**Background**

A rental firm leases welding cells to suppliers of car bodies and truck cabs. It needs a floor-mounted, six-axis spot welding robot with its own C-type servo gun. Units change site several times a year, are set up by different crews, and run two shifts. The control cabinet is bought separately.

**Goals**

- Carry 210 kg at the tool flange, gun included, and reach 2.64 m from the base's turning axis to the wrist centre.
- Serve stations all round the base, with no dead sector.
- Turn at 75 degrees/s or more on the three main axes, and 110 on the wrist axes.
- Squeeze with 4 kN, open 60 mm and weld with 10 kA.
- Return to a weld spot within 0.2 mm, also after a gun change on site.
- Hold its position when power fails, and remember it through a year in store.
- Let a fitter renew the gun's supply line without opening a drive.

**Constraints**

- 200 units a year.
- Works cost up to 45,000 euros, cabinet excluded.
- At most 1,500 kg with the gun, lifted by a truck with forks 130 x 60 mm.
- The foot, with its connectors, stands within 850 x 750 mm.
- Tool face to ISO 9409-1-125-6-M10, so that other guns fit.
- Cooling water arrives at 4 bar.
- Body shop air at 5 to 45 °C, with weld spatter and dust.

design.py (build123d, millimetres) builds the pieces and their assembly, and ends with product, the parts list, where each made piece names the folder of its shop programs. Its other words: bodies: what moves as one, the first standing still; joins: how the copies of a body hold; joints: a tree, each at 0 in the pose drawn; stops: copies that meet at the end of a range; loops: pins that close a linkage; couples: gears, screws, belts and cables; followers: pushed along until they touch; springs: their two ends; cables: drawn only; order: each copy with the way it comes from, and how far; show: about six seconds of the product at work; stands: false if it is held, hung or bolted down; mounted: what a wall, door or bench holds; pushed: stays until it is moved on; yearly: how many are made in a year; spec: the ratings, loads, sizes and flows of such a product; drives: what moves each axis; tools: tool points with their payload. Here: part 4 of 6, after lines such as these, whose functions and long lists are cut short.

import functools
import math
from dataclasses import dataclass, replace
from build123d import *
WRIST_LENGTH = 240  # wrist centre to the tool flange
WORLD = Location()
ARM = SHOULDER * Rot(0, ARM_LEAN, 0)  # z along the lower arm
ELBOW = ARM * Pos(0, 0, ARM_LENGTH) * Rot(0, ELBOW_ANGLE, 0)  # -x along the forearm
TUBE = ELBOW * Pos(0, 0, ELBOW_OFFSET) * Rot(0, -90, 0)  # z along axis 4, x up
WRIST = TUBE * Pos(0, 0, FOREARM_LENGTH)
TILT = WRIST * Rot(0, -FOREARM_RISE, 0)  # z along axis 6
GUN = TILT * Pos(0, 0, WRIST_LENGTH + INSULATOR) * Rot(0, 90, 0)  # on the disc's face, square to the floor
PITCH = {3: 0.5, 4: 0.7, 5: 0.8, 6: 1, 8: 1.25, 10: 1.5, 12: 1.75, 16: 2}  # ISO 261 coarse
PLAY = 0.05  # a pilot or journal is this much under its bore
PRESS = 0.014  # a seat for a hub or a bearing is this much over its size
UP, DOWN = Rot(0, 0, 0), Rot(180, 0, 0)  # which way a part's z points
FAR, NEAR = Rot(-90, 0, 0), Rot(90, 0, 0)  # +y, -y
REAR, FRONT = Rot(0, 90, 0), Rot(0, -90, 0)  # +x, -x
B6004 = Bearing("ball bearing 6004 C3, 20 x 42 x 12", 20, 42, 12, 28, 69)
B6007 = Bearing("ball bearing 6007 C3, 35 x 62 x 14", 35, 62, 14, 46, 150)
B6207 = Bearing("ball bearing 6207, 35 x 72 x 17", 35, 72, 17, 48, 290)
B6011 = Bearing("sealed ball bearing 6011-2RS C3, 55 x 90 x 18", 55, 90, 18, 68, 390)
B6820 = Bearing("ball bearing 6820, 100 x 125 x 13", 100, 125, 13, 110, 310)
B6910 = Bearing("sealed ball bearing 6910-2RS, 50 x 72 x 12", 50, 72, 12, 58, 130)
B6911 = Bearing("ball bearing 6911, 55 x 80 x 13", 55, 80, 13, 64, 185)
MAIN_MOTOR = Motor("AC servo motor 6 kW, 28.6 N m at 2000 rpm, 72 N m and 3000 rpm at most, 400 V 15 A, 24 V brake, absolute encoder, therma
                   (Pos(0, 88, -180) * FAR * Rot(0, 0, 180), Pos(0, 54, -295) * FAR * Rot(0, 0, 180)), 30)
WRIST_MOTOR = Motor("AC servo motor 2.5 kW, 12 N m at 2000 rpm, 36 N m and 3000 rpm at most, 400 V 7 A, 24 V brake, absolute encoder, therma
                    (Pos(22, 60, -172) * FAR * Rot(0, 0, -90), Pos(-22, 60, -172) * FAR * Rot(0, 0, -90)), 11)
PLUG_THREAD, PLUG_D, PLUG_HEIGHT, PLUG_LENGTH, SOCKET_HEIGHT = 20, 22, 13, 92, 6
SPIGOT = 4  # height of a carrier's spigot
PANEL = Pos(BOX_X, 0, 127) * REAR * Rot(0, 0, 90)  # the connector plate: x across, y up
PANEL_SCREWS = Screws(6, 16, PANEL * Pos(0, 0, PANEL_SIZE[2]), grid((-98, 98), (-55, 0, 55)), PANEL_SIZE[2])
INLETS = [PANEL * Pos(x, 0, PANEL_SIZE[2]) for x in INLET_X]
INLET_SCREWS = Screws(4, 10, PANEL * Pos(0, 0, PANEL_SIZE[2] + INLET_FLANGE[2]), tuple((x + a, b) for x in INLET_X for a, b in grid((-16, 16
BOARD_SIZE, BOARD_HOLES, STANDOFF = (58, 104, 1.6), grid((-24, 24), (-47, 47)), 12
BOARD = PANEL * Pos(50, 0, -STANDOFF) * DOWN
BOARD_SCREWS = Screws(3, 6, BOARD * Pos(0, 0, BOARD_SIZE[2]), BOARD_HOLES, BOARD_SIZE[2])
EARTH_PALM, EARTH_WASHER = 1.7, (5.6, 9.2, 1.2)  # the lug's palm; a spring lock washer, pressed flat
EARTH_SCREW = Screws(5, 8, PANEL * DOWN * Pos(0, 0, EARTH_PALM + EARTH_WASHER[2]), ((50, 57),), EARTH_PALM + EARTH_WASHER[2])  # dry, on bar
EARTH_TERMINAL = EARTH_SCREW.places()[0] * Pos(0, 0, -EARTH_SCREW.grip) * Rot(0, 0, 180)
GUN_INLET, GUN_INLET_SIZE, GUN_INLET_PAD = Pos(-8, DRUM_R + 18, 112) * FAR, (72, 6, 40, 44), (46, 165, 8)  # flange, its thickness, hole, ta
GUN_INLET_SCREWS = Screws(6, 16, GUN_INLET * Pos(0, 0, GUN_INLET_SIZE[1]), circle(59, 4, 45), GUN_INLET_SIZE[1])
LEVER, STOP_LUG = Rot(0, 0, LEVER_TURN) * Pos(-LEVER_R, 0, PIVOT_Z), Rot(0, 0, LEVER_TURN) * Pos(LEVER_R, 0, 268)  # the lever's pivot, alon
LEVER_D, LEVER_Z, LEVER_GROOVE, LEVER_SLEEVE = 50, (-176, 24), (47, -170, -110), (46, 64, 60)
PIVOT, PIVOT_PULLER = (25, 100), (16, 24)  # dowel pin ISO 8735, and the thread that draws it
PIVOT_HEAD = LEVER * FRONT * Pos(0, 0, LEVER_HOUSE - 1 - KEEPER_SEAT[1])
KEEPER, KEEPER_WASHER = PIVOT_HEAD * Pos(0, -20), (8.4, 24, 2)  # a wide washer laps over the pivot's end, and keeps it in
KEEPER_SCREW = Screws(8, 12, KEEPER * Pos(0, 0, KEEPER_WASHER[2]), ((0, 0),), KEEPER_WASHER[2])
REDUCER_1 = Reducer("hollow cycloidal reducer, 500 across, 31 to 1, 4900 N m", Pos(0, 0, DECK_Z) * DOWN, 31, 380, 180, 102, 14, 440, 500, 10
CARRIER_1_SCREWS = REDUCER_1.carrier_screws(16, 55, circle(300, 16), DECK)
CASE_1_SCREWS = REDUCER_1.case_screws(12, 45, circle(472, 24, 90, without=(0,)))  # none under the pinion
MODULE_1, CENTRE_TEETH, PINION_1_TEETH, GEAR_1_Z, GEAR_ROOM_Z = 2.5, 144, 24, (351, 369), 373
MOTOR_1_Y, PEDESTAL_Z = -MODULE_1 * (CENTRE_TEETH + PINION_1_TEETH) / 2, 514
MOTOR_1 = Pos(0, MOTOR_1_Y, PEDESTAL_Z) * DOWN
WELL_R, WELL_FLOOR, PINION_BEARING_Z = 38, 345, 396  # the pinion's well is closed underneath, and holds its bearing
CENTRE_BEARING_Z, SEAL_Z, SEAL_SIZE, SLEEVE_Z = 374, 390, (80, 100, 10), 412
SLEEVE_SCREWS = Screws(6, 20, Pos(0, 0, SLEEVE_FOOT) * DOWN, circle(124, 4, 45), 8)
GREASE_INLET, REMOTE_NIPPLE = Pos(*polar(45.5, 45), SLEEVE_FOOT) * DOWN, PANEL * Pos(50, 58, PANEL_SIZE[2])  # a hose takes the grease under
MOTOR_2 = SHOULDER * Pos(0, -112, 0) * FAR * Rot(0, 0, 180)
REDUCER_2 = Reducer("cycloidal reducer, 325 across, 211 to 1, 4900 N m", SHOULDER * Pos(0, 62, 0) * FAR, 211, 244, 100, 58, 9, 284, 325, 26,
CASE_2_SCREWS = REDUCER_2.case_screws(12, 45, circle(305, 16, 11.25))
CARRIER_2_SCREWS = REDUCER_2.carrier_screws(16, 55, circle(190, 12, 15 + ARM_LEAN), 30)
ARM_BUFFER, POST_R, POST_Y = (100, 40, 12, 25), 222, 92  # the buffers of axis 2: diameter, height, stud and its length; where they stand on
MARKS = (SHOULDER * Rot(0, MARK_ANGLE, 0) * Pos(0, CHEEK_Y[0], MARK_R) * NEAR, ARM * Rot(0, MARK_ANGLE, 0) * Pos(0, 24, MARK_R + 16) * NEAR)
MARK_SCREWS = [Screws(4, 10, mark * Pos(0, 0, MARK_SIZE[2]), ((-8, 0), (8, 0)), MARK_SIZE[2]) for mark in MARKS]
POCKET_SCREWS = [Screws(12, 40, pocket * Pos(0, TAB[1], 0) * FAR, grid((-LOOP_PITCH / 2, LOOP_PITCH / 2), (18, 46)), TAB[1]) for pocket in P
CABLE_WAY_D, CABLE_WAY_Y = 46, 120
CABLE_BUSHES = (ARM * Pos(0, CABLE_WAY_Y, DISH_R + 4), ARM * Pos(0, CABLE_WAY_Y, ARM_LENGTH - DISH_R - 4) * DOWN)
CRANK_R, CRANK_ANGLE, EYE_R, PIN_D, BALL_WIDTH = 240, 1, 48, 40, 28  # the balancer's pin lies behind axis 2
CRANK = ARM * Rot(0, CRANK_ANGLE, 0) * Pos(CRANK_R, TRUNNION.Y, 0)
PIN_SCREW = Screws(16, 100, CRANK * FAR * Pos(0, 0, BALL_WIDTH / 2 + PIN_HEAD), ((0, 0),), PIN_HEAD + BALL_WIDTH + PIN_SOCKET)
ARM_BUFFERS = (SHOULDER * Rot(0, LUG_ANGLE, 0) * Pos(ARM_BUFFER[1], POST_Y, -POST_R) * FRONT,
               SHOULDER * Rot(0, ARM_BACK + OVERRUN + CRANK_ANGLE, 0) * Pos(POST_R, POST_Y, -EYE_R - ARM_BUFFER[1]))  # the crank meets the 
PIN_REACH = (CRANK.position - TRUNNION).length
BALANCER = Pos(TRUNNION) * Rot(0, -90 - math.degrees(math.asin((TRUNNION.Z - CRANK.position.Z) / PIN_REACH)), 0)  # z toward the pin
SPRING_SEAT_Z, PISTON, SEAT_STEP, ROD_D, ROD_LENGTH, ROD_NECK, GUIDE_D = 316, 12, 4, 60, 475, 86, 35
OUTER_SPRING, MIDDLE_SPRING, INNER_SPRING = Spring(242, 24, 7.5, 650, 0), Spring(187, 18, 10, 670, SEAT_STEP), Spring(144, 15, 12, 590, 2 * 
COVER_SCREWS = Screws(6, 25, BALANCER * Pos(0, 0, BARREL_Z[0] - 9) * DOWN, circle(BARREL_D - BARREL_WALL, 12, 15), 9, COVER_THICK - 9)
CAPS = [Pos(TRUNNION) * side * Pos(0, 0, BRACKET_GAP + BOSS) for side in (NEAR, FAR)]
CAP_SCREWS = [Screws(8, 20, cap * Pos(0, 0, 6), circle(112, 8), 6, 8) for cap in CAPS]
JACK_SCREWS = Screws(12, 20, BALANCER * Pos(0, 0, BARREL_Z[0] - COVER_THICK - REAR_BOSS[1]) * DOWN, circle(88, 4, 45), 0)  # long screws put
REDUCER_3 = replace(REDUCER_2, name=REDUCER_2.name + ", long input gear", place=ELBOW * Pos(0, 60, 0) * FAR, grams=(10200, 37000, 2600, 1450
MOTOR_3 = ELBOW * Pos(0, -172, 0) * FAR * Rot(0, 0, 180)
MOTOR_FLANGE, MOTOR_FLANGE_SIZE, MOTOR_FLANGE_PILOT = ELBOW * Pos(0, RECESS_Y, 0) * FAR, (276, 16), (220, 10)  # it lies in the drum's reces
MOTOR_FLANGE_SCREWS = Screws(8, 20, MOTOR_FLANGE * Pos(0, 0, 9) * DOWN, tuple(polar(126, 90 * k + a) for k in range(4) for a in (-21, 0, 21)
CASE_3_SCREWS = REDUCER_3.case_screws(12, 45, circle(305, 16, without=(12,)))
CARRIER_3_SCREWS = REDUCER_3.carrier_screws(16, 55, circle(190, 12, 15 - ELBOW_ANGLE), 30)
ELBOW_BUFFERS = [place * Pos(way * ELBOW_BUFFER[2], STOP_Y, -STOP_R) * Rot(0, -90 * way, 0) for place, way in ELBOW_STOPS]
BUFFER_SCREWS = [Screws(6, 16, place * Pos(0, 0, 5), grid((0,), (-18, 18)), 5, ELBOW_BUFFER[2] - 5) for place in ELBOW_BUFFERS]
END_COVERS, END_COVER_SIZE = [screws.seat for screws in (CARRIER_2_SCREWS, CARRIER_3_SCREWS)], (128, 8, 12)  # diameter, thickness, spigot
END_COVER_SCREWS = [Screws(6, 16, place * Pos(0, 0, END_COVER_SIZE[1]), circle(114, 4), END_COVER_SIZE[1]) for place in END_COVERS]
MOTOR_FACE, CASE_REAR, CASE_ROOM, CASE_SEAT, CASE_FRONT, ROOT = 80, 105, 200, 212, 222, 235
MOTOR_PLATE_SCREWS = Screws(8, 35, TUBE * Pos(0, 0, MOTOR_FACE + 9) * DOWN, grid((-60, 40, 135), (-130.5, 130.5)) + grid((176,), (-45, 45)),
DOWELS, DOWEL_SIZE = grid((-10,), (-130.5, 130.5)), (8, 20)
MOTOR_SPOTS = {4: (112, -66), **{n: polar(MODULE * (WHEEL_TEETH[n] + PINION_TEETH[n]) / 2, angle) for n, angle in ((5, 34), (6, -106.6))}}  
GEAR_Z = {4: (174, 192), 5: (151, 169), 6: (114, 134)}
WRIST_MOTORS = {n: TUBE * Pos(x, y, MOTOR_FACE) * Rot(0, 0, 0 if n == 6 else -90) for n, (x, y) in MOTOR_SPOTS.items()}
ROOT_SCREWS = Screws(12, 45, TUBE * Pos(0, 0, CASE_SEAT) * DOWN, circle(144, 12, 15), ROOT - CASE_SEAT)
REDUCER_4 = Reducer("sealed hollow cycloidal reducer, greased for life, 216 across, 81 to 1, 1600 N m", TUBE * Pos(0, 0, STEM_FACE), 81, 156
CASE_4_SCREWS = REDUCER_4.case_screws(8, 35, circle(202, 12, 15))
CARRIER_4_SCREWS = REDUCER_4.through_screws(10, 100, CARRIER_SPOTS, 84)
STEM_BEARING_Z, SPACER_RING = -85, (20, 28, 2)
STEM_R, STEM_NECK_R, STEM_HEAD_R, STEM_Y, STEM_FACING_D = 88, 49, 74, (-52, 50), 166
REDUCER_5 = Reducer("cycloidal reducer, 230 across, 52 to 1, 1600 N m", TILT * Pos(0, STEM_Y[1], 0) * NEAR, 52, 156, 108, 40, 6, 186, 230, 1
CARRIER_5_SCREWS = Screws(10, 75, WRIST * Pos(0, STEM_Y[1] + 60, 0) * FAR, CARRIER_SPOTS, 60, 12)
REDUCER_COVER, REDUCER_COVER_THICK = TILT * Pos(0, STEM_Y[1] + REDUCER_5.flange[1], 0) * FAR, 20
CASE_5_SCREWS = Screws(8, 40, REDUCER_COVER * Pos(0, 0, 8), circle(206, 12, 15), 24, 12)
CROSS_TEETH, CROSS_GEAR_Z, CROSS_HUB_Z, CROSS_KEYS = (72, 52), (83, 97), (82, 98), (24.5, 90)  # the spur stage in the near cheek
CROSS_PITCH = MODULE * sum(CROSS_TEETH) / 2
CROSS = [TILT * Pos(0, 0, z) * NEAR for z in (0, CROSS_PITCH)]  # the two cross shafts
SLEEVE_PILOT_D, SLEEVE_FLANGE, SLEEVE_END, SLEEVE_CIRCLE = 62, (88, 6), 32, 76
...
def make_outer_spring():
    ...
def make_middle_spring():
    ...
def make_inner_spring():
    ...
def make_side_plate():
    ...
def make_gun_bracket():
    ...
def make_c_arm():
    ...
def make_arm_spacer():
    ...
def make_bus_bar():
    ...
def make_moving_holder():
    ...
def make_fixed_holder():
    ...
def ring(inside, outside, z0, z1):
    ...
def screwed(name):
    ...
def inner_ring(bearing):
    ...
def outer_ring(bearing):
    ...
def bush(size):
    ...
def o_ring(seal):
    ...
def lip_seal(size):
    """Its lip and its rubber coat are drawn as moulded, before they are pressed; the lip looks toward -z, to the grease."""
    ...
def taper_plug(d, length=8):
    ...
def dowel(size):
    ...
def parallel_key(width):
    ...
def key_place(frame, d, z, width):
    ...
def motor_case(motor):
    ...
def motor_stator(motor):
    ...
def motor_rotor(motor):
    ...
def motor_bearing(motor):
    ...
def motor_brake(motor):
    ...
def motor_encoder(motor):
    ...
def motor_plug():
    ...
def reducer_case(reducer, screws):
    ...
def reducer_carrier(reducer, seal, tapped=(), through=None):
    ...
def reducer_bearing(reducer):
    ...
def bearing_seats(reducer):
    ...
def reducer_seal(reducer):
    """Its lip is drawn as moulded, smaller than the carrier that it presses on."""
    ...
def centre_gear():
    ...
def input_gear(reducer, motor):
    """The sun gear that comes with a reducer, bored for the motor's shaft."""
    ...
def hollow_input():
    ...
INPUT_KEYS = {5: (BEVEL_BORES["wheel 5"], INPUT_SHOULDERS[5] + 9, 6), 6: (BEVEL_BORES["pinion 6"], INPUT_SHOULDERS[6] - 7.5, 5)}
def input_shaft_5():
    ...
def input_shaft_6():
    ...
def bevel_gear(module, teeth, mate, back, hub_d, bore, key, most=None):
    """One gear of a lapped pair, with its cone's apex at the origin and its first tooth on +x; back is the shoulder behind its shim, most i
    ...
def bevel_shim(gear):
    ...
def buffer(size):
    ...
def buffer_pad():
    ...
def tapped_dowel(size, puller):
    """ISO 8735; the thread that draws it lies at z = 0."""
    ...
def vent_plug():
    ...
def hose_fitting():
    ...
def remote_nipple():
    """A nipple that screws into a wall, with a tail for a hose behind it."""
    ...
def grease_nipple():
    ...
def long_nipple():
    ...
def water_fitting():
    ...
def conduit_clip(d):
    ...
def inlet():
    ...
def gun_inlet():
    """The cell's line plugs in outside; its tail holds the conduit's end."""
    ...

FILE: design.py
def retractor():
    (y0, y1), (z0, z1), skin = RETRACTOR_Y, RETRACTOR_Z, 3
    with BuildPart() as case:
        for inset, end, mode in ((0, 0, Mode.ADD), (skin, RETRACTOR_END, Mode.SUBTRACT)):
            snout = 2 * LOOP_Y[0] - y0 - inset
            add(across([(y0 + inset, z0 + inset, 118 - inset), (y1 - inset, z0 + inset, 118 - inset), (y1 - inset, RETRACTOR_GLAND - end), (snout, RETRACTOR_GLAND - end), (snout, z1 - end), (y0 + inset, z1 - end)],
                       inset - RETRACTOR_HALF, RETRACTOR_HALF - inset), mode=mode)
        for (y, z), screws in zip(RETRACTOR_PADS, RETRACTOR_SCREWS):
            add(wall(box(-42, 42, z - 14, z + 14, 6), y, y + RETRACTOR_FOOT).cut(wall(box(-RETRACTOR_HALF + 1, RETRACTOR_HALF - 1, z - 15, z + 15), y0 + 1, y1)))
            add(wall(box(-RETRACTOR_HALF, RETRACTOR_HALF, z - 14, z + 14), y, y0 + 1))
            clear(screws, TUBE)
        for y, z, d in zip(LOOP_Y, (z1, RETRACTOR_GLAND), (GUN_CONDUIT_D + 4, GUN_CONDUIT_D)):
            round_bar(Pos(0, y), d, z - RETRACTOR_END, z, Mode.SUBTRACT)
        with Locations(*[TUBE.inverse() * eye for eye in RETRACTOR_EYES]):
            add(ring(GUN_CONDUIT_D + 2, GUN_CONDUIT_D + 16, -8, 8))
    return case.part


def earth_terminal():
    width, tube, end, barrel = 9.5, 5.5, 18.25, 8
    with BuildPart() as lug:
        with BuildSketch():
            Circle(width / 2)
            with Locations((width / 4, 0)):
                Rectangle(width / 2 + 0.2, width)
            Circle(5.3 / 2, mode=Mode.SUBTRACT)
        extrude(amount=EARTH_PALM)
        with BuildSketch(Plane.YZ.offset(width / 2)):  # the flat palm opens into the tube
            with Locations((0, EARTH_PALM / 2)):
                RectangleRounded(width, EARTH_PALM, 0.2 * EARTH_PALM)
        with BuildSketch(Plane.YZ.offset(end - barrel)):
            with Locations((0, tube / 2)):
                RectangleRounded(tube, tube, tube / 2 - 0.02)
        loft()
        round_bar(Pos(0, 0, tube / 2) * REAR, tube, end - barrel, end)
        round_bar(Pos(0, 0, tube / 2) * REAR, 3.8, end - barrel, end, Mode.SUBTRACT)
        round_bar(Pos(end - barrel + 1.3, 0), 1.6, tube / 2, tube + 1, Mode.SUBTRACT)  # to see that the wire is home
    return lug.part


def lock_washer():
    with BuildPart() as washer:
        add(bush(EARTH_WASHER))
        with Locations(Location((EARTH_WASHER[1] / 2, 0, EARTH_WASHER[2] / 2), (30, 0, 0))):  # the slanting split
            Box(EARTH_WASHER[1] / 2, 0.3, 4 * EARTH_WASHER[2], mode=Mode.SUBTRACT)
    return washer.part


def strap_lug():
    x, _, height = LUG_BARREL
    with BuildPart() as lug:
        add(slab(box(x - 18, 18, -19, 19, 8), 0, STRAP_SCREW.grip))
        round_bar(Pos(x, 0), 34, 0, height)
        clear(STRAP_SCREW, STRAP_LUG)
    return lug.part


def shunt_end(reach, screws, place):
    with BuildPart() as end:
        add(slab(box(-SHUNT_WIDTH / 2, reach, -SHUNT_WIDTH / 2, SHUNT_WIDTH / 2, 2), 0, SHUNT_THICK))
        clear(screws, place)
    return end.part


def insulating_bush():
    tube, collar, thick = TOOL_BUSH
    return turned(steps([(tube - 2 * PLAY, 1 - TOOL_SEAT[1], 0), (collar, 0, thick)], [(TOOL_SCREWS.d + 0.2, 1 - TOOL_SEAT[1], thick)]))


def standoff():
    with BuildPart() as post:
        with BuildSketch():
            RegularPolygon(2.75, 6, major_radius=False)
        extrude(amount=STANDOFF)
        round_bar(WORLD, 3, -6, 0)
        round_bar(WORLD, 3, STANDOFF - 7, STANDOFF, Mode.SUBTRACT)
    return post.part


def rod_eye():
    """The ball's centre is the origin; the shank points to -z."""
    with BuildPart() as eye:
        round_bar(FAR, 2 * EYE_R - 4, -11, 11)
        add(spun([(0, -ROD_NECK - EYE_THREAD[2]), (EYE_THREAD[0] / 2, -ROD_NECK - EYE_THREAD[2]), (EYE_THREAD[0] / 2, -EYE_SHANK + 4), (10, -44), (0, -44)]))
        Sphere(28 + PLAY, mode=Mode.SUBTRACT)
    return eye.part


def eye_nut():
    flats, height = EYE_NUT
    with BuildPart() as nut:
        with BuildSketch():
            RegularPolygon(flats / 2, 6, major_radius=False)
        extrude(amount=height)
        add(spun([(EYE_THREAD[0] / 2, 0), (flats / 2 - 1, 0), (0.6 * flats, 4), (0.6 * flats, height - 4), (flats / 2 - 1, height), (EYE_THREAD[0] / 2, height)]), mode=Mode.INTERSECT)
    return nut.part


def rod_eye_ball():
    with BuildPart() as ball:
        Sphere(28)
        round_bar(WORLD, 60, -BALL_WIDTH / 2, BALL_WIDTH / 2, Mode.INTERSECT)
        round_bar(WORLD, PIN_D, -BALL_WIDTH, BALL_WIDTH, Mode.SUBTRACT)
    return ball.part


def transformer():
    with BuildPart() as case:
        add(wall(box(*TRANSFORMER_X, *TRANSFORMER_Z, 6), -GUN_HALF, GUN_HALF))
        for z in TRANSFORMER_SEAMS:  # the rectifier's block, and the two halves of the case
            add(slab(box(*TRANSFORMER_X, -GUN_HALF, GUN_HALF), z - 1, z + 1).cut(slab(box(TRANSFORMER_X[0] + 1, TRANSFORMER_X[1] - 1, 1 - GUN_HALF, GUN_HALF - 1), z - 1, z + 1)), mode=Mode.SUBTRACT)
        for sides in TERMINAL_X:
            add(slab(box(*sides, -SHUNT_WIDTH / 2, SHUNT_WIDTH / 2, 1), TERMINAL_Z, TRANSFORMER_Z[0]))
        for place in WATER_FITTINGS:
            round_bar(GUN.inverse() * place, WATER_THREAD[0], -WATER_THREAD[2], 0, Mode.SUBTRACT)
        round_bar(GUN.inverse() * GLAND, GUN_CONDUIT_D + 14, -40, 0)
        for screws in (*TRANSFORMER_SCREWS, BUS_BAR_SCREWS):
            tap(screws, GUN)
    return case.part


def cylinder_body():
    x, foot = ELECTRODE_X, RAM_HEAD_Z + GUN_OPENING - GUN_GAP
    with BuildPart() as body:
        add(slab(box(x - 42, x + 42, -42, 42, 10), foot, 120))
        add(slab(box(x + 2, x + 76, -37, 37, 10), 110, 262))  # its servo motor
        add(slab(box(x - 47, x - 25, -GUN_HALF, GUN_HALF, 2), -345, -96))  # the guide
        for x0, x1, z0, z1 in ((x - 40, x + 4, -124, -96), (x - 34, x + 22, 90, 140)):
            add(wall(box(x0, x1, z0, z1), -GUN_HALF, GUN_HALF))
        add(slab(box(x - RAM / 2 - PLAY, x + RAM / 2 + PLAY, -RAM / 2 - PLAY, RAM / 2 + PLAY), foot, -80), mode=Mode.SUBTRACT)
        for screws in CYLINDER_SCREWS:
            tap(screws, GUN)
        dowel_holes("cylinder", GUN)
        tap_at([GUN.inverse() * place for place in CYLINDER_NIPPLES], 6, 7)
    return body.part

def cylinder_ram():
    x = ELECTRODE_X
    with BuildPart() as ram:
        add(slab(box(x - RAM / 2, x + RAM / 2, -RAM / 2, RAM / 2), RAM_HEAD_Z, -150))
        add(slab(box(x - 23, RAM_REAR, -42, 42, 8), ROD_TIP_Z, RAM_HEAD_Z))
        d, depth = HOLDER_TAPER[0] - 2 * PRESS, HOLDER_TAPER[1] + 4
        with Locations((x, 0, ROD_TIP_Z)):  # the holder's socket, and the cooling tube
            add(spun([(0, 0), (d / 2, 0), ((d - TAPER * depth) / 2, depth), (0, depth)]), mode=Mode.SUBTRACT)
            add(ring(3, 4, CAP_SIZE[3] + 3 - SHANK, depth))
        for screws in (SHUNT_SCREW, RAM_SCREWS):
            tap(screws, GUN)
    return ram.part


def electrode_cap():
    d, length, socket_d, shank = CAP_SIZE
    root = socket_d + TAPER * CAP_GAP + 2 * PRESS
    return spun([(0, -shank), ((root - TAPER * shank) / 2, -shank), (root / 2, 0), (d / 2, 0), (d / 2, length, 5), (0, length)])


def water_adaptor():
    """It screws into the fixed holder's end; the first port feeds the cooling tube, the second takes the return."""
    tip, (feed, back) = ELECTRODE_X + 10 - HOLDER_END, WATER_PORTS
    with BuildPart() as adaptor:
        revolve(outline([(2, tip), (3, tip), (3, 6), (6.5, 6), (6.5, 2), (4, 2), (4, -8), (WATER_THREAD[0] / 2, -8), (WATER_THREAD[0] / 2, 0), (13, 0), (13, ADAPTOR_LENGTH), (0, ADAPTOR_LENGTH), (0, 13), (2, 13)]))
        for x in WATER_PORTS:
            round_bar(Pos(x, 0), 8, 14, ADAPTOR_LENGTH, Mode.SUBTRACT)
        round_bar(Pos(feed + 3, 0), 5, 9, 16, Mode.SUBTRACT)
        round_bar(Pos(back, 0), 5, 2, 16, Mode.SUBTRACT)
    return adaptor.part


# ================================================================ where the drive parts stand
def mesh_turn(n):
    return mesh_angle(math.degrees(math.atan2(*MOTOR_SPOTS[n][::-1])), WHEELS[n].teeth, PINIONS[n].teeth)


def bevel_mesh(driver, teeth, place, mate):
    """The place of a bevel gear, turned on its axis until it meshes with its driver."""
    def toward(own, other):
        axis = (own.inverse() * other * Pos(0, 0, 1)).position
        return math.degrees(math.atan2(axis.Y, axis.X))
    return place * Rot(0, 0, toward(place, driver) + (toward(driver, place) * teeth - 180) / mate)


ROTORS = {1: MOTOR_1 * Rot(0, 0, mesh_angle(90, CENTRE_TEETH, PINION_1_TEETH)), 2: MOTOR_2, 3: MOTOR_3,
          **{n: TUBE * Pos(*MOTOR_SPOTS[n], MOTOR_FACE) * Rot(0, 0, mesh_turn(n)) for n in WRIST_MOTORS}}
BEVEL_PINION = WRIST * DOWN  # pinion 5, and the first pinion 6 in front of it
BEVEL_WHEEL_5 = bevel_mesh(BEVEL_PINION, BEVEL_5[1], TILT * FAR, BEVEL_5[2])
FIRST_CROSS = bevel_mesh(BEVEL_PINION, BEVEL_6[1], CROSS[0], BEVEL_6[2])
CROSS_SHAFTS = [FIRST_CROSS, CROSS[1] * Rot(0, 0, mesh_angle(90, *CROSS_TEETH, (CROSS[0].inverse() * FIRST_CROSS).orientation.Z))]
SECOND_BEVEL_PINION = bevel_mesh(CROSS_SHAFTS[1], BEVEL_6[2], TILT * Pos(0, 0, CROSS_PITCH), BEVEL_6[1])
INPUT_5, INPUT_6 = BEVEL_WHEEL_5 * Pos(0, 0, STEM_Y[1]) * DOWN, SECOND_BEVEL_PINION * Pos(0, 0, WRIST_LENGTH - FLANGE_THICK - CROSS_PITCH)
MAIN, WRISTS = (MOTOR_1, MOTOR_2, MOTOR_3), tuple(WRIST_MOTORS.values())
REDUCERS = {1: (REDUCER_1, CASE_1_SCREWS), 2: (REDUCER_2, CASE_2_SCREWS), 3: (REDUCER_3, CASE_3_SCREWS), 4: (REDUCER_4, CASE_4_SCREWS), 5: (REDUCER_5, CASE_5_SCREWS), 6: (REDUCER_6, CASE_6_SCREWS)}
TAPPED_CARRIERS = {1: (CARRIER_1_SCREWS, SLEEVE_SCREWS), 2: (CARRIER_2_SCREWS,), 3: (CARRIER_3_SCREWS,), 6: (CARRIER_6_SCREWS,)}
PLUGS = [place * socket for motor, place in MOTORS.values() for socket in motor.sockets]
KEYED = [(TUBE, key) for name in ("outer", "middle", "middle stub", "core", "core stub") for key in SHAFT_KEYS[name]] + [(shaft, key) for shaft in CROSS_SHAFTS for key in SHAFT_KEYS["cross"]]
KEYED += [(INPUT_5, INPUT_KEYS[5]), (INPUT_6, INPUT_KEYS[6])]
KEY_PLACES = {name: [key_place(frame, *key) for frame, key in KEYED if key[2] == width] for name, width in (("Key", 6), ("Small key", 5))}
SEATS_6004 = [TUBE * Pos(0, 0, PLATE_BEARING_Z), TUBE * Pos(0, 0, CORE_BEARING_Z), *(place * Pos(0, 0, z) for place in CROSS for z in CROSS_BEARING_Z), TUBE * Pos(*MOTOR_SPOTS[4], CASE_ROOM)]
SEATS_6011 = [TUBE * Pos(0, 0, ROOT_BEARING_Z), Pos(0, MOTOR_1_Y, PINION_BEARING_Z)]
SEAT_6007, SEAT_6207, SEAT_6820 = TUBE * Pos(0, 0, GEAR_Z[4][0]), TUBE * Pos(0, 0, STEM_SHOULDER), Pos(0, 0, CENTRE_BEARING_Z)
SEAT_6910, SEAT_6911 = TUBE * Pos(0, 0, STUB_Z[0]), WRIST * NEAR * Pos(0, 0, SLEEVE_END)
O_RINGS = {  # each kind, and the frames of its grooves
    "Main motor O-ring": (MAIN_MOTOR.pilot_ring, MAIN), "Wrist motor O-ring": (WRIST_MOTOR.pilot_ring, WRISTS),
    **{f"Case {n} O-ring": (reducer.pilot_ring, [reducer.place]) for n, (reducer, _) in REDUCERS.items()},
    "End cover O-ring": (END_COVER_RING, END_COVERS), "Motor flange O-ring": (MOTOR_FLANGE_RING, [MOTOR_FLANGE]), "Cross sleeve O-ring": (CROSS_SLEEVE_RING, CROSS),
    "Main carrier O-ring": (CARRIER_RINGS[2], [REDUCER_1.place * Pos(0, 0, SPIGOT), REDUCER_2.place, REDUCER_3.place]),
    "Wrist carrier O-ring": (CARRIER_RINGS[4], [REDUCER_4.place, REDUCER_5.place]), "Flange O-ring": (CARRIER_RINGS[6], [REDUCER_6.place])}
SPRINGS = {name: (spring, ROD * Pos(0, 0, PISTON + spring.step)) for name, spring in (("Outer spring", OUTER_SPRING), ("Middle spring", MIDDLE_SPRING), ("Inner spring", INNER_SPRING))}
SCREWS = {  # the body that they move with, and their sets
    "Connector plate screw": ("base", PANEL_SCREWS), "Inlet screw": ("base", INLET_SCREWS), "Board screw": ("base", BOARD_SCREWS), "Sleeve screw": ("base", SLEEVE_SCREWS),
    "Carrier 1 screw": ("base", CARRIER_1_SCREWS), "Case 1 screw": ("turret", CASE_1_SCREWS), "Case 2 screw": ("turret", CASE_2_SCREWS), "Carrier 2 screw": ("lower arm", CARRIER_2_SCREWS),
    "Carrier 3 screw": ("lower arm", CARRIER_3_SCREWS), "Case 3 screw": ("forearm", CASE_3_SCREWS), "Case 4 screw": ("forearm", CASE_4_SCREWS), "Carrier 4 screw": ("wrist", CARRIER_4_SCREWS),
    "Carrier 5 screw": ("wrist", CARRIER_5_SCREWS), "Case 5 screw": ("hand", CASE_5_SCREWS), "Case 6 screw": ("hand", CASE_6_SCREWS), "Carrier 6 screw": ("flange", CARRIER_6_SCREWS),
    "Shoulder motor screw": ("turret", MOTOR_SCREWS[1], MOTOR_SCREWS[2]), "Elbow motor screw": ("forearm", MOTOR_SCREWS[3]), "Wrist motor screw": ("forearm", *(MOTOR_SCREWS[n] for n in WRIST_MOTORS)),
    "Main hub screw": (None, *(HUB_SCREWS[n] for n in (1, 2, 3))), "Wrist hub screw": (None, *(HUB_SCREWS[n] for n in WRIST_MOTORS)), "Clip screw": (None, *CLIP_SCREWS), "Mark screw": (None, *MARK_SCREWS),
    "Pocket screw": ("turret", *POCKET_SCREWS), "Keeper screw": ("turret", KEEPER_SCREW), "Trunnion screw": ("turret", *CAP_SCREWS), "Rear cover screw": ("barrel", COVER_SCREWS), "Pin screw": ("lower arm", PIN_SCREW),
    "Forearm screw": ("forearm", ROOT_SCREWS), "Motor plate screw": ("forearm", MOTOR_PLATE_SCREWS), "Cross sleeve screw": ("hand", *CROSS_SCREWS), "Gear cover screw": ("hand", GEAR_COVER_SCREWS),
    "Tool screw": ("flange", TOOL_SCREWS), "Bracket screw": ("flange", *BRACKET_SCREWS), "Transformer screw": ("flange", *TRANSFORMER_SCREWS), "Cylinder screw": ("flange", *CYLINDER_SCREWS),
    "C-arm screw": ("flange", *C_ARM_SCREWS), "Holder screw": ("flange", HOLDER_SCREWS), "Strap screw": ("flange", STRAP_SCREW), "Earth screw": ("base", EARTH_SCREW),
    "Bus bar screw": ("flange", BUS_BAR_SCREWS), "Shunt foot screw": ("flange", FOOT_SCREWS), "Jack screw": ("barrel", JACK_SCREWS), "End cover screw": ("lower arm", *END_COVER_SCREWS), "Motor flange screw": ("forearm", MOTOR_FLANGE_SCREWS),
    "Buffer screw": ("forearm", *BUFFER_SCREWS), "Retractor screw": ("forearm", *RETRACTOR_SCREWS), "Gun inlet screw": ("base", GUN_INLET_SCREWS), "Shunt screw": ("ram", SHUNT_SCREW), "Ram screw": ("ram", RAM_SCREWS)}


def sealed(name):
    seal, frames = O_RINGS[name]
    return [(frame * Pos(0, 0, seal.z), o_ring(seal)) for frame in frames]


if __name__ == "__main__":
    main_case, wrist_case, plug, key = motor_case(MAIN_MOTOR), motor_case(WRIST_MOTOR), motor_plug(), parallel_key(6)
    loop, fork_bar, side_plate, cross_sleeve, cross_shaft = make_fork_loop(), make_fork_bar(), make_side_plate(), make_cross_sleeve(), make_cross_shaft()
    small_bevel, large_bevel = bevel_gear(*BEVEL_6, BEVEL_6_BACK[0], 30, BEVEL_BORES["pinion 6"], 5), bevel_gear(BEVEL_6[0], BEVEL_6[2], BEVEL_6[1], BEVEL_6_BACK[1], 30, BEVEL_BORES["wheel 6"], 5)
    assembly = Compound(children=[
        WORLD * make_base(),  # Base-1
        WORLD * make_turret(),  # Turret-1
        ARM * make_lower_arm(),  # Lower arm-1
        ELBOW * make_elbow_housing(),  # Elbow housing-1
        TUBE * make_forearm(),  # Forearm-1
        WRIST * make_wrist_body(),  # Wrist body-1
        TILT * make_tilting_housing(),  # Tilting housing-1
        TUBE * make_motor_plate(),  # Motor plate-1
        GEAR_COVER * make_gear_cover(),  # Gear cover-1
        REDUCER_COVER * make_reducer_cover(),  # Reducer cover-1
        REDUCER_6.place * make_tool_flange(),  # Tool flange-1
        WORLD * make_sleeve_flange(),  # Sleeve flange-1
        WORLD * make_cable_sleeve(),  # Cable sleeve-1
        PANEL * make_connector_plate(),  # Connector plate-1
        BOARD * make_backup_board(),  # Backup board-1
        *[place * make_zero_mark() for place in MARKS],  # Zero mark
        *[place * loop for place in LOOPS],  # Fork loop
        *[place * fork_bar for place in FORK_BARS],  # Fork bar
        ROTORS[1] * make_pinion_1(),  # Pinion 1-1
        ROTORS[4] * make_pinion_4(),  # Pinion 4-1
        ROTORS[5] * make_pinion_5(),  # Pinion 5-1
        ROTORS[6] * make_pinion_6(),  # Pinion 6-1
        TUBE * make_wheel_4(),  # Wheel 4-1
        TUBE * make_wheel_5(),  # Wheel 5-1
        TUBE * make_wheel_6(),  # Wheel 6-1
        TUBE * make_outer_shaft(),  # Outer shaft-1
        TUBE * make_middle_shaft(),  # Middle shaft-1
        TUBE * make_middle_stub(),  # Middle stub-1
        TUBE * make_core_shaft(),  # Core shaft-1
        TUBE * make_core_stub(),  # Core stub-1
        TUBE * make_bearing_spacer(),  # Bearing spacer-1
        *[place * cross_sleeve for place in CROSS],  # Cross sleeve
        *[place * cross_shaft for place in CROSS_SHAFTS],  # Cross shaft
        CROSS_SHAFTS[0] * make_large_cross_gear(),  # Large cross gear-1
        CROSS_SHAFTS[1] * make_small_cross_gear(),  # Small cross gear-1
        BALANCER * make_barrel(),  # Barrel-1
        BALANCER * make_front_cover(),  # Front cover-1
        BALANCER * make_rod_guide(),  # Rod guide-1
        BALANCER * make_rear_cover(),  # Rear cover-1
        BALANCER * make_guide_tube(),  # Guide tube-1
        LUG * make_lifting_lug(),  # Lifting lug-1
        *[place * make_trunnion_boss() for place in SIDES],  # Trunnion boss
        *[place * make_trunnion_cap() for place in CAPS],  # Trunnion cap
        ROD * make_piston(),  # Piston-1
        ROD * make_piston_rod(),  # Piston rod-1
        SPRINGS["Outer spring"][1] * make_outer_spring(),  # Outer spring-1
        SPRINGS["Middle spring"][1] * make_middle_spring(),  # Middle spring-1
        SPRINGS["Inner spring"][1] * make_inner_spring(),  # Inner spring-1
        CRANK * FAR * make_balancer_pin(),  # Balancer pin-1
        LEVER * make_stop_lever(),  # Stop lever-1
        GUN * make_bus_bar(),  # Bus bar-1
        MOTOR_FLANGE * make_elbow_motor_flange(),  # Elbow motor flange-1
        *[place * make_end_cover() for place in END_COVERS],  # End cover
        FLANGE_FACE * make_insulating_disc(),  # Insulating disc-1
        BRACKET_FACE * make_gun_bracket(),  # Gun bracket-1
        *[place * side_plate for place in SIDE_PLATES],  # Side plate
        *[place * make_arm_spacer() for place in ARM_SPACERS],  # Arm spacer
        C_ARM * make_c_arm(),  # C-arm-1
        MOVING_HOLDER * make_moving_holder(),  # Moving holder-1
        FIXED_HOLDER * make_fixed_holder(),  # Fixed holder-1
        *[place * main_case for place in MAIN],  # Main motor case
        *[place * motor_stator(MAIN_MOTOR) for place in MAIN],  # Main motor stator
        *[ROTORS[n] * motor_rotor(MAIN_MOTOR) for n in (1, 2, 3)],  # Main motor rotor
        *[place * Pos(0, 0, z) * motor_bearing(MAIN_MOTOR) for place in MAIN for z in (-MAIN_MOTOR.body, -MAIN_MOTOR.flange)],  # Main motor bearing
        *[place * motor_brake(MAIN_MOTOR) for place in MAIN],  # Main motor brake
        *[place * motor_encoder(MAIN_MOTOR) for place in MAIN],  # Main motor encoder
        *[place * wrist_case for place in WRISTS],  # Wrist motor case
        *[place * motor_stator(WRIST_MOTOR) for place in WRISTS],  # Wrist motor stator
        *[ROTORS[n] * motor_rotor(WRIST_MOTOR) for n in WRIST_MOTORS],  # Wrist motor rotor
        *[place * Pos(0, 0, z) * motor_bearing(WRIST_MOTOR) for place in WRISTS for z in (-WRIST_MOTOR.body, -WRIST_MOTOR.flange)],  # Wrist motor bearing
        *[place * motor_brake(WRIST_MOTOR) for place in WRISTS],  # Wrist motor brake
        *[place * motor_encoder(WRIST_MOTOR) for place in WRISTS],  # Wrist motor encoder
        *[place * plug for place in PLUGS],  # Motor plug
        REDUCER_1.place * reducer_case(*REDUCERS[1]),  # Reducer 1 case-1
        REDUCER_1.place * reducer_carrier(REDUCER_1, CARRIER_RINGS[1], TAPPED_CARRIERS[1]),  # Reducer 1 carrier-1
        REDUCER_1.place * centre_gear(),  # Reducer 1 input-1
        REDUCER_1.place * reducer_seal(REDUCER_1),  # Reducer 1 seal-1
        *[place * reducer_bearing(REDUCER_1) for place in bearing_seats(REDUCER_1)],  # Reducer 1 bearing
        REDUCER_2.place * reducer_case(*REDUCERS[2]),  # Reducer 2 case-1
        REDUCER_2.place * reducer_carrier(REDUCER_2, CARRIER_RINGS[2], TAPPED_CARRIERS[2]),  # Reducer 2 carrier-1
        MOTOR_2 * input_gear(REDUCER_2, MOTOR_2),  # Reducer 2 input-1
        REDUCER_2.place * reducer_seal(REDUCER_2),  # Reducer 2 seal-1
        *[place * reducer_bearing(REDUCER_2) for place in bearing_seats(REDUCER_2)],  # Reducer 2 bearing
        REDUCER_3.place * reducer_case(*REDUCERS[3]),  # Reducer 3 case-1
        REDUCER_3.place * reducer_carrier(REDUCER_3, CARRIER_RINGS[3], TAPPED_CARRIERS[3]),  # Reducer 3 carrier-1
        MOTOR_3 * input_gear(REDUCER_3, MOTOR_3),  # Reducer 3 input-1
        REDUCER_3.place * reducer_seal(REDUCER_3),  # Reducer 3 seal-1
        *[place * reducer_bearing(REDUCER_3) for place in bearing_seats(REDUCER_3)],  # Reducer 3 bearing
        REDUCER_4.place * reducer_case(*REDUCERS[4]),  # Reducer 4 case-1
        REDUCER_4.place * reducer_carrier(REDUCER_4, CARRIER_RINGS[4], through=CARRIER_4_SCREWS),  # Reducer 4 carrier-1
        REDUCER_4.place * hollow_input(),  # Reducer 4 input-1
        REDUCER_4.place * reducer_seal(REDUCER_4),  # Reducer 4 seal-1
        *[place * reducer_bearing(REDUCER_4) for place in bearing_seats(REDUCER_4)],  # Reducer 4 bearing
        REDUCER_5.place * reducer_case(*REDUCERS[5]),  # Reducer 5 case-1
        WRIST * Pos(0, STEM_Y[1], 0) * NEAR * reducer_carrier(REDUCER_5, CARRIER_RINGS[5], through=CARRIER_5_SCREWS),  # Reducer 5 carrier-1
        INPUT_5 * input_shaft_5(),  # Reducer 5 input-1
        REDUCER_5.place * reducer_seal(REDUCER_5),  # Reducer 5 seal-1
        *[place * reducer_bearing(REDUCER_5) for place in bearing_seats(REDUCER_5)],  # Reducer 5 bearing
        REDUCER_6.place * reducer_case(*REDUCERS[6]),  # Reducer 6 case-1
        REDUCER_6.place * reducer_carrier(REDUCER_6, CARRIER_RINGS[6], TAPPED_CARRIERS[6]),  # Reducer 6 carrier-1
        INPUT_6 * input_shaft_6(),  # Reducer 6 input-1
        REDUCER_6.place * reducer_seal(REDUCER_6),  # Reducer 6 seal-1
        *[place * reducer_bearing(REDUCER_6) for place in bearing_seats(REDUCER_6)],  # Reducer 6 bearing
        BEVEL_PINION * bevel_gear(*BEVEL_5, BEVEL_5_BACK[0], 48, BEVEL_BORES["pinion 5"], 6, BEVEL_ROOM[0] - 2),  # Bevel pinion 5-1
        BEVEL_WHEEL_5 * bevel_gear(BEVEL_5[0], BEVEL_5[2], BEVEL_5[1], BEVEL_5_BACK[1], 44, BEVEL_BORES["wheel 5"], 6),  # Bevel wheel 5-1
        *[place * small_bevel for place in (BEVEL_PINION, SECOND_BEVEL_PINION)],  # Bevel pinion 6
        *[place * large_bevel for place in CROSS_SHAFTS],  # Bevel wheel 6
        BEVEL_PINION * Pos(0, 0, BEVEL_5_BACK[0]) * bevel_shim("pinion 5"),  # Pinion 5 shim-1
        BEVEL_WHEEL_5 * Pos(0, 0, BEVEL_5_BACK[1]) * bevel_shim("wheel 5"),  # Wheel 5 shim-1
        *[place * Pos(0, 0, BEVEL_6_BACK[0]) * bevel_shim("pinion 6") for place in (BEVEL_PINION, SECOND_BEVEL_PINION)],  # Pinion 6 shim
        *[place * Pos(0, 0, BEVEL_6_BACK[1]) * bevel_shim("wheel 6") for place in CROSS_SHAFTS],  # Wheel 6 shim
        SEAT_6910 * ring(*STUB_SHIM[:2], PLAY - STUB_SHIM[2], 0),  # Stub shim-1

        *[place * inner_ring(B6004) for place in SEATS_6004],  # Inner ring 6004
        *[place * outer_ring(B6004) for place in SEATS_6004],  # Outer ring 6004
        *[place * inner_ring(B6011) for place in SEATS_6011],  # Inner ring 6011
        *[place * outer_ring(B6011) for place in SEATS_6011],  # Outer ring 6011
        SEAT_6007 * inner_ring(B6007),  # Inner ring 6007-1
        SEAT_6007 * outer_ring(B6007),  # Outer ring 6007-1
        SEAT_6207 * inner_ring(B6207),  # Inner ring 6207-1
        SEAT_6207 * outer_ring(B6207),  # Outer ring 6207-1
        SEAT_6820 * inner_ring(B6820),  # Inner ring 6820-1
        SEAT_6820 * outer_ring(B6820),  # Outer ring 6820-1
        SEAT_6910 * inner_ring(B6910),  # Inner ring 6910-1
        SEAT_6910 * outer_ring(B6910),  # Outer ring 6910-1
        SEAT_6911 * inner_ring(B6911),  # Inner ring 6911-1
        SEAT_6911 * outer_ring(B6911),  # Outer ring 6911-1
        *[TUBE * Pos(0, 0, z) * bush((NEEDLE[0] + PLAY, *NEEDLE[1:])) for z in NEEDLE_Z],  # Needle bearing
        TUBE * Pos(0, 0, STUB_Z[1]) * bush((THRUST[0] + PLAY, *THRUST[1:])),  # Thrust bearing-1
        *[TUBE * Pos(0, 0, z) * bush(SPACER_RING) for z in (CASE_REAR, GEAR_Z[6][1])],  # Support ring
        Pos(0, 0, SEAL_Z) * lip_seal(SEAL_SIZE),  # Sleeve seal-1
        WRIST * NEAR * Pos(0, 0, CROSS_SHOULDER) * lip_seal(WRIST_SEAL),  # Wrist seal-1
        *[place * cord for place, cord in sealed("Main motor O-ring")],  # Main motor O-ring
        *[place * cord for place, cord in sealed("Wrist motor O-ring")],  # Wrist motor O-ring
        *[place * cord for place, cord in sealed("Case 1 O-ring")],  # Case 1 O-ring
        *[place * cord for place, cord in sealed("Case 2 O-ring")],  # Case 2 O-ring
        *[place * cord for place, cord in sealed("Case 3 O-ring")],  # Case 3 O-ring
        *[place * cord for place, cord in sealed("Case 4 O-ring")],  # Case 4 O-ring
        *[place * cord for place, cord in sealed("Case 5 O-ring")],  # Case 5 O-ring
        *[place * cord for place, cord in sealed("Case 6 O-ring")],  # Case 6 O-ring
        *[place * cord for place, cord in sealed("Main carrier O-ring")],  # Main carrier O-ring
        *[place * cord for place, cord in sealed("Wrist carrier O-ring")],  # Wrist carrier O-ring
        *[place * cord for place, cord in sealed("Flange O-ring")],  # Flange O-ring
        *[place * cord for place, cord in sealed("End cover O-ring")],  # End cover O-ring
        *[place * cord for place, cord in sealed("Motor flange O-ring")],  # Motor flange O-ring
        *[place * cord for place, cord in sealed("Cross sleeve O-ring")],  # Cross sleeve O-ring
        *[place * key for place in KEY_PLACES["Key"]],  # Key
        *[place * parallel_key(5) for place in KEY_PLACES["Small key"]],  # Small key
        *[TUBE * Pos(x, y, CASE_REAR - DOWEL_SIZE[1] / 2) * dowel(DOWEL_SIZE) for x, y in DOWELS],  # Plate dowel
        *[place * Pos(0, 0, 1 - DOWEL_DEPTH) * dowel(TOOL_DOWEL) for place in (FLANGE_FACE * Pos(*TOOL_DOWEL_SPOTS[0]), BRACKET_FACE * Pos(*TOOL_DOWEL_SPOTS[1]) * DOWN)],  # Tool dowel
        *[place * DOWN * tapped_dowel(GUN_DOWELS[name][0], DOWEL_PULLER) for name in ("bracket", "cylinder") for place in DOWEL_HEADS[name]],  # Gun dowel
        *[place * DOWN * dowel(GUN_DOWELS["C-arm"][0]) for place in DOWEL_HEADS["C-arm"]],  # C-arm dowel
        *[place * insulating_bush() for place in TOOL_SEATS],  # Insulating bush
        *[place * Pos(0, 0, TOOL_BUSH[2]) * bush(TOOL_WASHER) for place in TOOL_SEATS],  # Tool washer
        BALANCER * Pos(0, 0, ROD_BUSH_Z) * bush(ROD_BUSH),  # Rod bush-1
        *[ROD * Pos(0, 0, z) * bush(GUIDE_BUSH) for z in GUIDE_BUSH_Z],  # Guide bush
        *[place * Pos(0, 0, BOSS_END - TRUNNION_BUSH[2]) * bush(TRUNNION_BUSH) for place in SIDES],  # Trunnion bush
        BALANCER * Pos(0, 0, PIN_REACH) * rod_eye(),  # Rod eye-1
        ROD * Pos(0, 0, ROD_LENGTH) * eye_nut(),  # Eye nut-1
        CRANK * FAR * rod_eye_ball(),  # Rod eye ball-1
        *[place * buffer(ARM_BUFFER) for place in ARM_BUFFERS],  # Buffer
        *[place * buffer_pad() for place in ELBOW_BUFFERS],  # Elbow buffer
        PIVOT_HEAD * DOWN * tapped_dowel(PIVOT, PIVOT_PULLER),  # Lever pivot-1
        KEEPER * bush(KEEPER_WASHER),  # Keeper washer-1
        LEVER * Pos(0, 0, LEVER_GROOVE[1]) * bush(LEVER_SLEEVE),  # Lever sleeve-1
        WELL_PLUG * vent_plug(),  # Vent plug-1
        GREASE_INLET * hose_fitting(),  # Hose fitting-1
        REMOTE_NIPPLE * remote_nipple(),  # Remote nipple-1
        *[place * grease_nipple() for places in NIPPLES.values() for place in places],  # Grease nipple
        *[place * taper_plug(DRAIN_THREAD[0]) for places in DRAINS.values() for place in places],  # Drain plug
        *[place * conduit_clip(CONDUIT_D) for place in CLIPS],  # Conduit clip
        *[place * conduit_clip(ARM_CONDUIT_D) for place in ARM_CLIPS],  # Arm conduit clip
        *[place * conduit_clip(GUN_CONDUIT_D) for place in GUN_CLIPS],  # Gun conduit clip
        TUBE * retractor(),  # Retractor-1
        *[place * bush((ARM_CONDUIT_D, CABLE_WAY_D + 1.5, 20)) for place in CABLE_BUSHES],  # Cable grommet
        GUN_INLET * gun_inlet(),  # Gun inlet-1
        EARTH_TERMINAL * earth_terminal(),  # Earth terminal-1
        EARTH_TERMINAL * Pos(0, 0, EARTH_PALM) * lock_washer(),  # Lock washer-1
        *[place * inlet() for place in INLETS],  # Inlet
        *[place * Pos(0, 0, -BOARD_SIZE[2] - STANDOFF) * standoff() for place in BOARD_SCREWS.places()],  # Standoff
        GUN * transformer(),  # Transformer-1
        GUN * cylinder_body(),  # Gun cylinder-1
        GUN * cylinder_ram(),  # Gun ram-1
        *[place * electrode_cap() for place in ELECTRODE_CAPS],  # Electrode cap
        WATER_ADAPTOR * water_adaptor(),  # Water adaptor-1
        WATER_PLUG * taper_plug(WATER_THREAD[0]),  # Water plug-1
        STRAP_LUG * strap_lug(),  # Strap lug-1
        SHUNT_LUG * shunt_end(LUG_REACH, SHUNT_SCREW, SHUNT_LUG),  # Shunt lug-1
        SHUNT_FOOT * shunt_end(FOOT_REACH, FOOT_SCREWS, SHUNT_FOOT),  # Shunt foot-1
        *[place * water_fitting() for place in WATER_FITTINGS],  # Water fitting
        *[place * long_nipple() for place in CYLINDER_NIPPLES],  # Cylinder nipple
        *[place * screw for place, screw in screwed("Connector plate screw")],  # Connector plate screw
        *[place * screw for place, screw in screwed("Inlet screw")],  # Inlet screw
        *[place * screw for place, screw in screwed("Board screw")],  # Board screw
        *[place * screw for place, screw in screwed("Sleeve screw")],  # Sleeve screw
        *[place * screw for place, screw in screwed("Carrier 1 screw")],  # Carrier 1 screw
        *[place * screw for place, screw in screwed("Case 1 screw")],  # Case 1 screw
        *[place * screw for place, screw in screwed("Case 2 screw")],  # Case 2 screw
        *[place * screw for place, screw in screwed("Carrier 2 screw")],  # Carrier 2 screw
        *[place * screw for place, screw in screwed("Carrier 3 screw")],  # Carrier 3 screw
        *[place * screw for place, screw in screwed("Case 3 screw")],  # Case 3 screw
        *[place * screw for place, screw in screwed("Case 4 screw")],  # Case 4 screw
        *[place * screw for place, screw in screwed("Carrier 4 screw")],  # Carrier 4 screw
        *[place * screw for place, screw in screwed("Carrier 5 screw")],  # Carrier 5 screw
        *[place * screw for place, screw in screwed("Case 5 screw")],  # Case 5 screw
        *[place * screw for place, screw in screwed("Case 6 screw")],  # Case 6 screw
        *[place * screw for place, screw in screwed("Carrier 6 screw")],  # Carrier 6 screw
        *[place * screw for place, screw in screwed("Shoulder motor screw")],  # Shoulder motor screw
        *[place * screw for place, screw in screwed("Elbow motor screw")],  # Elbow motor screw
        *[place * screw for place, screw in screwed("Wrist motor screw")],  # Wrist motor screw
        *[place * screw for place, screw in screwed("Main hub screw")],  # Main hub screw
        *[place * screw for place, screw in screwed("Wrist hub screw")],  # Wrist hub screw
        *[place * screw for place, screw in screwed("Clip screw")],  # Clip screw
        *[place * screw for place, screw in screwed("Mark screw")],  # Mark screw
        *[place * screw for place, screw in screwed("Pocket screw")],  # Pocket screw
        *[place * screw for place, screw in screwed("Keeper screw")],  # Keeper screw
        *[place * screw for place, screw in screwed("Trunnion screw")],  # Trunnion screw
        *[place * screw for place, screw in screwed("Rear cover screw")],  # Rear cover screw
        *[place * screw for place, screw in screwed("Pin screw")],  # Pin screw
        *[place * screw for place, screw in screwed("Forearm screw")],  # Forearm screw
        *[place * screw for place, screw in screwed("Motor plate screw")],  # Motor plate screw
        *[place * screw for place, screw in screwed("Cross sleeve screw")],  # Cross sleeve screw
        *[place * screw for place, screw in screwed("Gear cover screw")],  # Gear cover screw
        *[place * screw for place, screw in screwed("Tool screw")],  # Tool screw
        *[place * screw for place, screw in screwed("Bracket screw")],  # Bracket screw
        *[place * screw for place, screw in screwed("Transformer screw")],  # Transformer screw
        *[place * screw for place, screw in screwed("Cylinder screw")],  # Cylinder screw
        *[place * screw for place, screw in screwed("C-arm screw")],  # C-arm screw
        *[place * screw for place, screw in screwed("Holder screw")],  # Holder screw
        *[place * screw for place, screw in screwed("Strap screw")],  # Strap screw
        *[place * screw for place, screw in screwed("Earth screw")],  # Earth screw
        *[place * screw for place, screw in screwed("Bus bar screw")],  # Bus bar screw
        *[place * screw for place, screw in screwed("Shunt foot screw")],  # Shunt foot screw
        *[place * screw for place, screw in screwed("Jack screw")],  # Jack screw
        *[place * screw for place, screw in screwed("End cover screw")],  # End cover screw
        *[place * screw for place, screw in screwed("Motor flange screw")],  # Motor flange screw
        *[place * screw for place, screw in screwed("Buffer screw")],  # Buffer screw
        *[place * screw for place, screw in screwed("Retractor screw")],  # Retractor screw
        *[place * screw for place, screw in screwed("Gun inlet screw")],  # Gun inlet screw
        *[place * screw for place, screw in screwed("Shunt screw")],  # Shunt screw
        *[place * screw for place, screw in screwed("Ram screw")],  # Ram screw
    ])


# ================================================================ product
ORANGE, BLACK, STEEL, ALUMINIUM, SLEEVED = "#e56d20 paint", "black paint", "steel", "aluminium", "black rubber"
IRON, GEAR_STEEL, SHAFT_STEEL, MILD_STEEL, TUBE_STEEL = "ductile iron", "case-hardening steel 16MnCr5", "alloy steel 42CrMo4", "mild steel S235", "structural steel S355"
LIGHT_ALLOY, HARD_ALLOY = "aluminium 6061-T6", "aluminium 7075-T6"
ELECTRODE_COPPER = "copper"  # hard-drawn chromium zirconium copper
MADE = {
    "Base": (IRON, BLACK), "Turret": (IRON, ORANGE), "Lower arm": (IRON, ORANGE), "Elbow housing": (IRON, ORANGE), "Forearm": (IRON, ORANGE), "Wrist body": (IRON, ORANGE), "Tilting housing": (IRON, ORANGE),
    "Motor plate": (LIGHT_ALLOY, ORANGE), "Gear cover": (LIGHT_ALLOY, ORANGE), "Reducer cover": (HARD_ALLOY, ORANGE), "Tool flange": (SHAFT_STEEL, STEEL),
    "Sleeve flange": (TUBE_STEEL, "blackened steel"), "Cable sleeve": (TUBE_STEEL, STEEL), "Connector plate": (MILD_STEEL, BLACK), "Backup board": ("FR4", "green plastic"), "Zero mark": ("stainless steel 304", BLACK),
    "Fork loop": (TUBE_STEEL, BLACK), "Fork bar": (MILD_STEEL, BLACK),
    **{name: (GEAR_STEEL, STEEL) for name in ("Pinion 1", "Pinion 4", "Pinion 5", "Pinion 6", "Wheel 4", "Wheel 5", "Wheel 6", "Large cross gear", "Small cross gear", "Core stub")},
    **{name: (SHAFT_STEEL, STEEL) for name in ("Outer shaft", "Middle shaft", "Middle stub", "Core shaft", "Cross shaft", "Balancer pin")},
    "Bearing spacer": (TUBE_STEEL, STEEL), "Cross sleeve": ("steel C45", STEEL),
    **{name: (TUBE_STEEL, BLACK) for name in ("Barrel", "Front cover", "Rod guide", "Rear cover", "Lifting lug", "Trunnion boss")},
    "Guide tube": (TUBE_STEEL, STEEL), "Trunnion cap": (SHAFT_STEEL, ORANGE), "Piston": (TUBE_STEEL, STEEL), "Piston rod": (SHAFT_STEEL, "chrome"),
    "Outer spring": ("spring steel", "blackened steel"), "Inner spring": ("spring steel", "blackened steel"),
    **{name: (HARD_ALLOY, ALUMINIUM) for name in ("Gun bracket", "Side plate", "Arm spacer", "C-arm")}, "Moving holder": (ELECTRODE_COPPER, "nickel"), "Fixed holder": (ELECTRODE_COPPER, "nickel"),
    "Middle spring": ("spring steel", "blackened steel"), "Stop lever": (TUBE_STEEL, "blackened steel"), "Bus bar": ("copper", BLACK),
    "Elbow motor flange": (LIGHT_ALLOY, ORANGE), "End cover": (LIGHT_ALLOY, ORANGE), "Insulating disc": ("bakelite", "#d8cfb4 plastic")}


def xyz(vector):
    return [round(c, 4) for c in vector]


def at(place, x=0, y=0, z=0):
    return xyz((place * Pos(x, y, z)).position)


def way(place, x=0, y=0, z=1):
    return xyz((place * Pos(x, y, z)).position - place.position)


def thread(male, d, start, end, pitch=None):
    return {"male": male, "d": d, "pitch": pitch or PITCH[d], "from": list(start), "to": list(end)}


def tapped(frame, *sets):
    return [thread(False, s.d, at(place, z=-s.grip), at(place, z=-s.grip - s.thread)) for s in sets for place in s.places(frame)]


def ports(places, d, depth, pitch=None):
    """Tapped ports in a unit of the gun."""
    return [thread(False, d, at(GUN.inverse() * place), at(GUN.inverse() * place, z=-depth), pitch) for place in places]


def bought(name, grams, finish=STEEL, threads=(), material="steel"):
    return {"bought": name, "grams": round(grams, 1), "finish": finish, "material": material, **({"threads": list(threads)} if threads else {})}


def motor_pieces(name, motor):
    sockets = [thread(False, PLUG_THREAD, at(s, z=SOCKET_HEIGHT), at(s), 1) for s in motor.sockets]
    end = [thread(False, motor.end_screw, (0, 0, motor.shaft), (0, 0, motor.shaft - 20))]
    parts = {"case": (0.22, BLACK, sockets, "aluminium"), "stator": (0.38, "copper"), "rotor": (0.26, STEEL, end), "bearing": (0.01, STEEL), "brake": (0.11, "blackened steel"), "encoder": (0.01, "green plastic")}
    return {f"{name} motor {part}": bought(motor.name, 1000 * motor.kilograms * share, *more) for part, (share, *more) in parts.items()}


def reducer_pieces(n):
    reducer = REDUCERS[n][0]
    paint = BLACK if n == 1 else ORANGE
    parts = {"case": (paint,), "carrier": (paint if n in (1, 4, 5) else STEEL, tapped(reducer.place, *TAPPED_CARRIERS.get(n, ()))),
             "input": (STEEL,), "bearing": (STEEL,), "seal": ("#7a3414 rubber", (), "rubber FKM")}
    return {f"Reducer {n} {part}": bought(reducer.name, grams, *more) for (part, more), grams in zip(parts.items(), reducer.grams)}


def copies(name, *numbers):
    return [f"{name}-{k}" for k in numbers or (1,)]


def one(*names):
    return [f"{name}-1" for name in names]


def screw_copies(name, only=None):
    """The copies of a screw, of all its sets or of one."""
    counts = [len(screws.spots) for screws in SCREWS[name][1:]]
    return copies(name, *(range(1, sum(counts) + 1) if only is None else range(sum(counts[:only]) + 1, sum(counts[:only + 1]) + 1)))


def motor_part(n, part):
    return f"Main motor {part}-{n}" if n < 4 else f"Wrist motor {part}-{n - 3}"


def motor_frame(n):
    k = (n - 1) % 3
    return [*(motor_part(n, part) for part in ("case", "stator", "brake", "encoder")), *copies(f"{'Main' if n < 4 else 'Wrist'} motor bearing", 2 * k + 1, 2 * k + 2)]


def carrier_ring(n):
    return f"Main carrier O-ring-{n}" if n < 4 else f"Wrist carrier O-ring-{n - 3}" if n < 6 else "Flange O-ring-1"


def plugs(n):
    return copies("Motor plug", 2 * n - 1, 2 * n)


def hub(n):
    return f"Reducer {n} input-1" if n in (2, 3) else f"Pinion {n}-1"


def hub_screw(n):
    return ("Main hub screw", n - 1) if n < 4 else ("Wrist hub screw", n - 4)


def reducer_outside(n):
    return [*one(f"Reducer {n} case", f"Reducer {n} seal"), *copies(f"Reducer {n} bearing", 1, 2)]


def reducer_whole(n):
    return [*reducer_outside(n), f"Reducer {n} carrier-1", *([] if n in (2, 3) else [f"Reducer {n} input-1"])]


def rings(size, k=1):
    return [f"Inner ring {size}-{k}", f"Outer ring {size}-{k}"]


BEVEL_SETS = {n: "lapped pair of straight bevel gears, case-hardened, module %g, %d to %d" % pair for n, pair in ((5, BEVEL_5), (6, BEVEL_6))}
# The springs pull the eye one way and never let go, so its ball runs on a liner that needs no grease
ROD_EYE = "maintenance-free rod end ISO 12240-4 series E, hard chrome on PTFE fabric, bore 40, male M39 x 3, sealed, 140 kN static"
# The ram's head is insulated from its guide, so the weld current can't return through the side plates; the gun's frame has its own earth core, and is insulated from the robot
GUN_CYLINDER = "servo cylinder for weld guns, 4.5 kN, 80 stroke, 400 V 1.5 kW, brake, absolute encoder without battery, thermal protector, insulated electrode head with taper socket and cooling tube"
SCREW_FINISH = {**dict.fromkeys(("Case 3 screw", "Case 4 screw", "Case 5 screw", "Case 6 screw", "Gear cover screw", "Trunnion screw", "Motor flange screw"), ORANGE),
                **dict.fromkeys(("Shoulder motor screw", "Elbow motor screw", "Wrist motor screw", "Rear cover screw", "Jack screw", "Pocket screw", "Bracket screw", "Transformer screw", "Cylinder screw", "C-arm screw", "Holder screw", "Case 1 screw"), "blackened steel")}
BOUGHT = {
    **motor_pieces("Main", MAIN_MOTOR), **motor_pieces("Wrist", WRIST_MOTOR), **{name: piece for n in REDUCERS for name, piece in reducer_pieces(n).items()},
    "Motor plug": bought("angled circular plug M23, keyed, 630 V, 30 A steady and 45 A for 10 s", 130, "nickel", [thread(True, PLUG_THREAD, (0, 0, SOCKET_HEIGHT), (0, 0, 0.5), 1)], "zinc"),
    "Bevel pinion 5": bought(BEVEL_SETS[5], 310), "Bevel wheel 5": bought(BEVEL_SETS[5], 560), "Bevel pinion 6": bought(BEVEL_SETS[6], 85), "Bevel wheel 6": bought(BEVEL_SETS[6], 100),
    **{f"{side} ring {size}": bought(bearing.name, bearing.grams * share) for size, bearing in ((6004, B6004), (6007, B6007), (6207, B6207), (6011, B6011), (6820, B6820), (6910, B6910), (6911, B6911)) for side, share in (("Inner", 0.35), ("Outer", 0.65))},
    "Needle bearing": bought("drawn cup needle bearing HK1712, 17 x 23 x 12", 12), "Thrust bearing": bought("axial needle bearing AXK1730 with two washers, 17 x 30 x 4", 11),
    **{f"{gear.capitalize()} shim": bought(f"steel shim ring {bore} x {BEVEL_SHIMS[gear]} x {SHIM}, from a set of 0.1 to 0.9", 0.00617 * SHIM * (BEVEL_SHIMS[gear] ** 2 - bore ** 2)) for gear, bore in BEVEL_BORES.items()},
    "Stub shim": bought("laminated steel shim 62 x 72 x 1, peeled in leaves of 0.05", 7.7),
    "Support ring": bought("support washer DIN 988, 20 x 28 x 2", 4.7),
    "Sleeve seal": bought("radial lip seal DIN 3760, 80 x 100 x 10, NBR", 45, "black rubber", material="rubber NBR"), "Wrist seal": bought("radial lip seal DIN 3760, 62 x 80 x 7, FKM", 22, "black rubber", material="rubber FKM"),
    **{name: {"bought": f"ORING {seal.bore}x{seal.cord}"} for name, (seal, _) in O_RINGS.items()},
    "Key": bought("parallel key DIN6885 A 6 x 6 x 14, steel C45", 3.6), "Small key": bought("parallel key DIN6885 A 5 x 5 x 12, steel C45", 2.1),
    "Plate dowel": {"bought": "ISO2338 %dx%d" % DOWEL_SIZE}, "Tool dowel": {"bought": "ISO2338 %dx%d" % TOOL_DOWEL},
    "C-arm dowel": {"bought": "ISO2338 %dx%d" % GUN_DOWELS["C-arm"][0]},
    "Insulating bush": bought("flanged insulating bush for M10, glass-epoxy, 13 x 24", 3.2, "#d8cfb4 plastic", material="glass-epoxy"), "Tool washer": {"bought": "ISO7089 M10"},
    **{name: bought("hardened dowel pin ISO 8735, %d m6 x %d, with an M%d thread to draw it" % (*size, d), grams, STEEL, [thread(False, d, (0, 0, 0), (0, 0, depth))])
       for name, size, (d, depth), grams in (("Lever pivot", PIVOT, PIVOT_PULLER, 340), ("Gun dowel", GUN_DOWELS["bracket"][0], DOWEL_PULLER, 3.7))},
    "Keeper washer": bought("wide washer ISO 7093 M8, %g x %d x %d" % KEEPER_WASHER, 6.2, "zinc steel"),
    "Lever sleeve": bought("polyurethane buffer sleeve %d x %d x %d, 92 Shore A" % LEVER_SLEEVE, 112, "black rubber", material="TPU"),
    **{name: bought("wrapped composite bush %d x %d x %d" % size, grams, "bronze") for name, size, grams in (("Rod bush", ROD_BUSH, 150), ("Guide bush", GUIDE_BUSH, 70), ("Trunnion bush", TRUNNION_BUSH, 62))},
    "Rod eye": bought(ROD_EYE, 1650, "blackened steel", [thread(True, EYE_THREAD[0], (0, 0, -EYE_SHANK), (0, 0, -ROD_NECK - EYE_THREAD[2]), EYE_THREAD[1])]), "Rod eye ball": bought(ROD_EYE, 220),
    "Eye nut": bought("thin lock nut ISO 8675 M39 x 3", 310, "blackened steel", [thread(False, EYE_THREAD[0], (0, 0, 0), (0, 0, EYE_NUT[1]), EYE_THREAD[1])]),
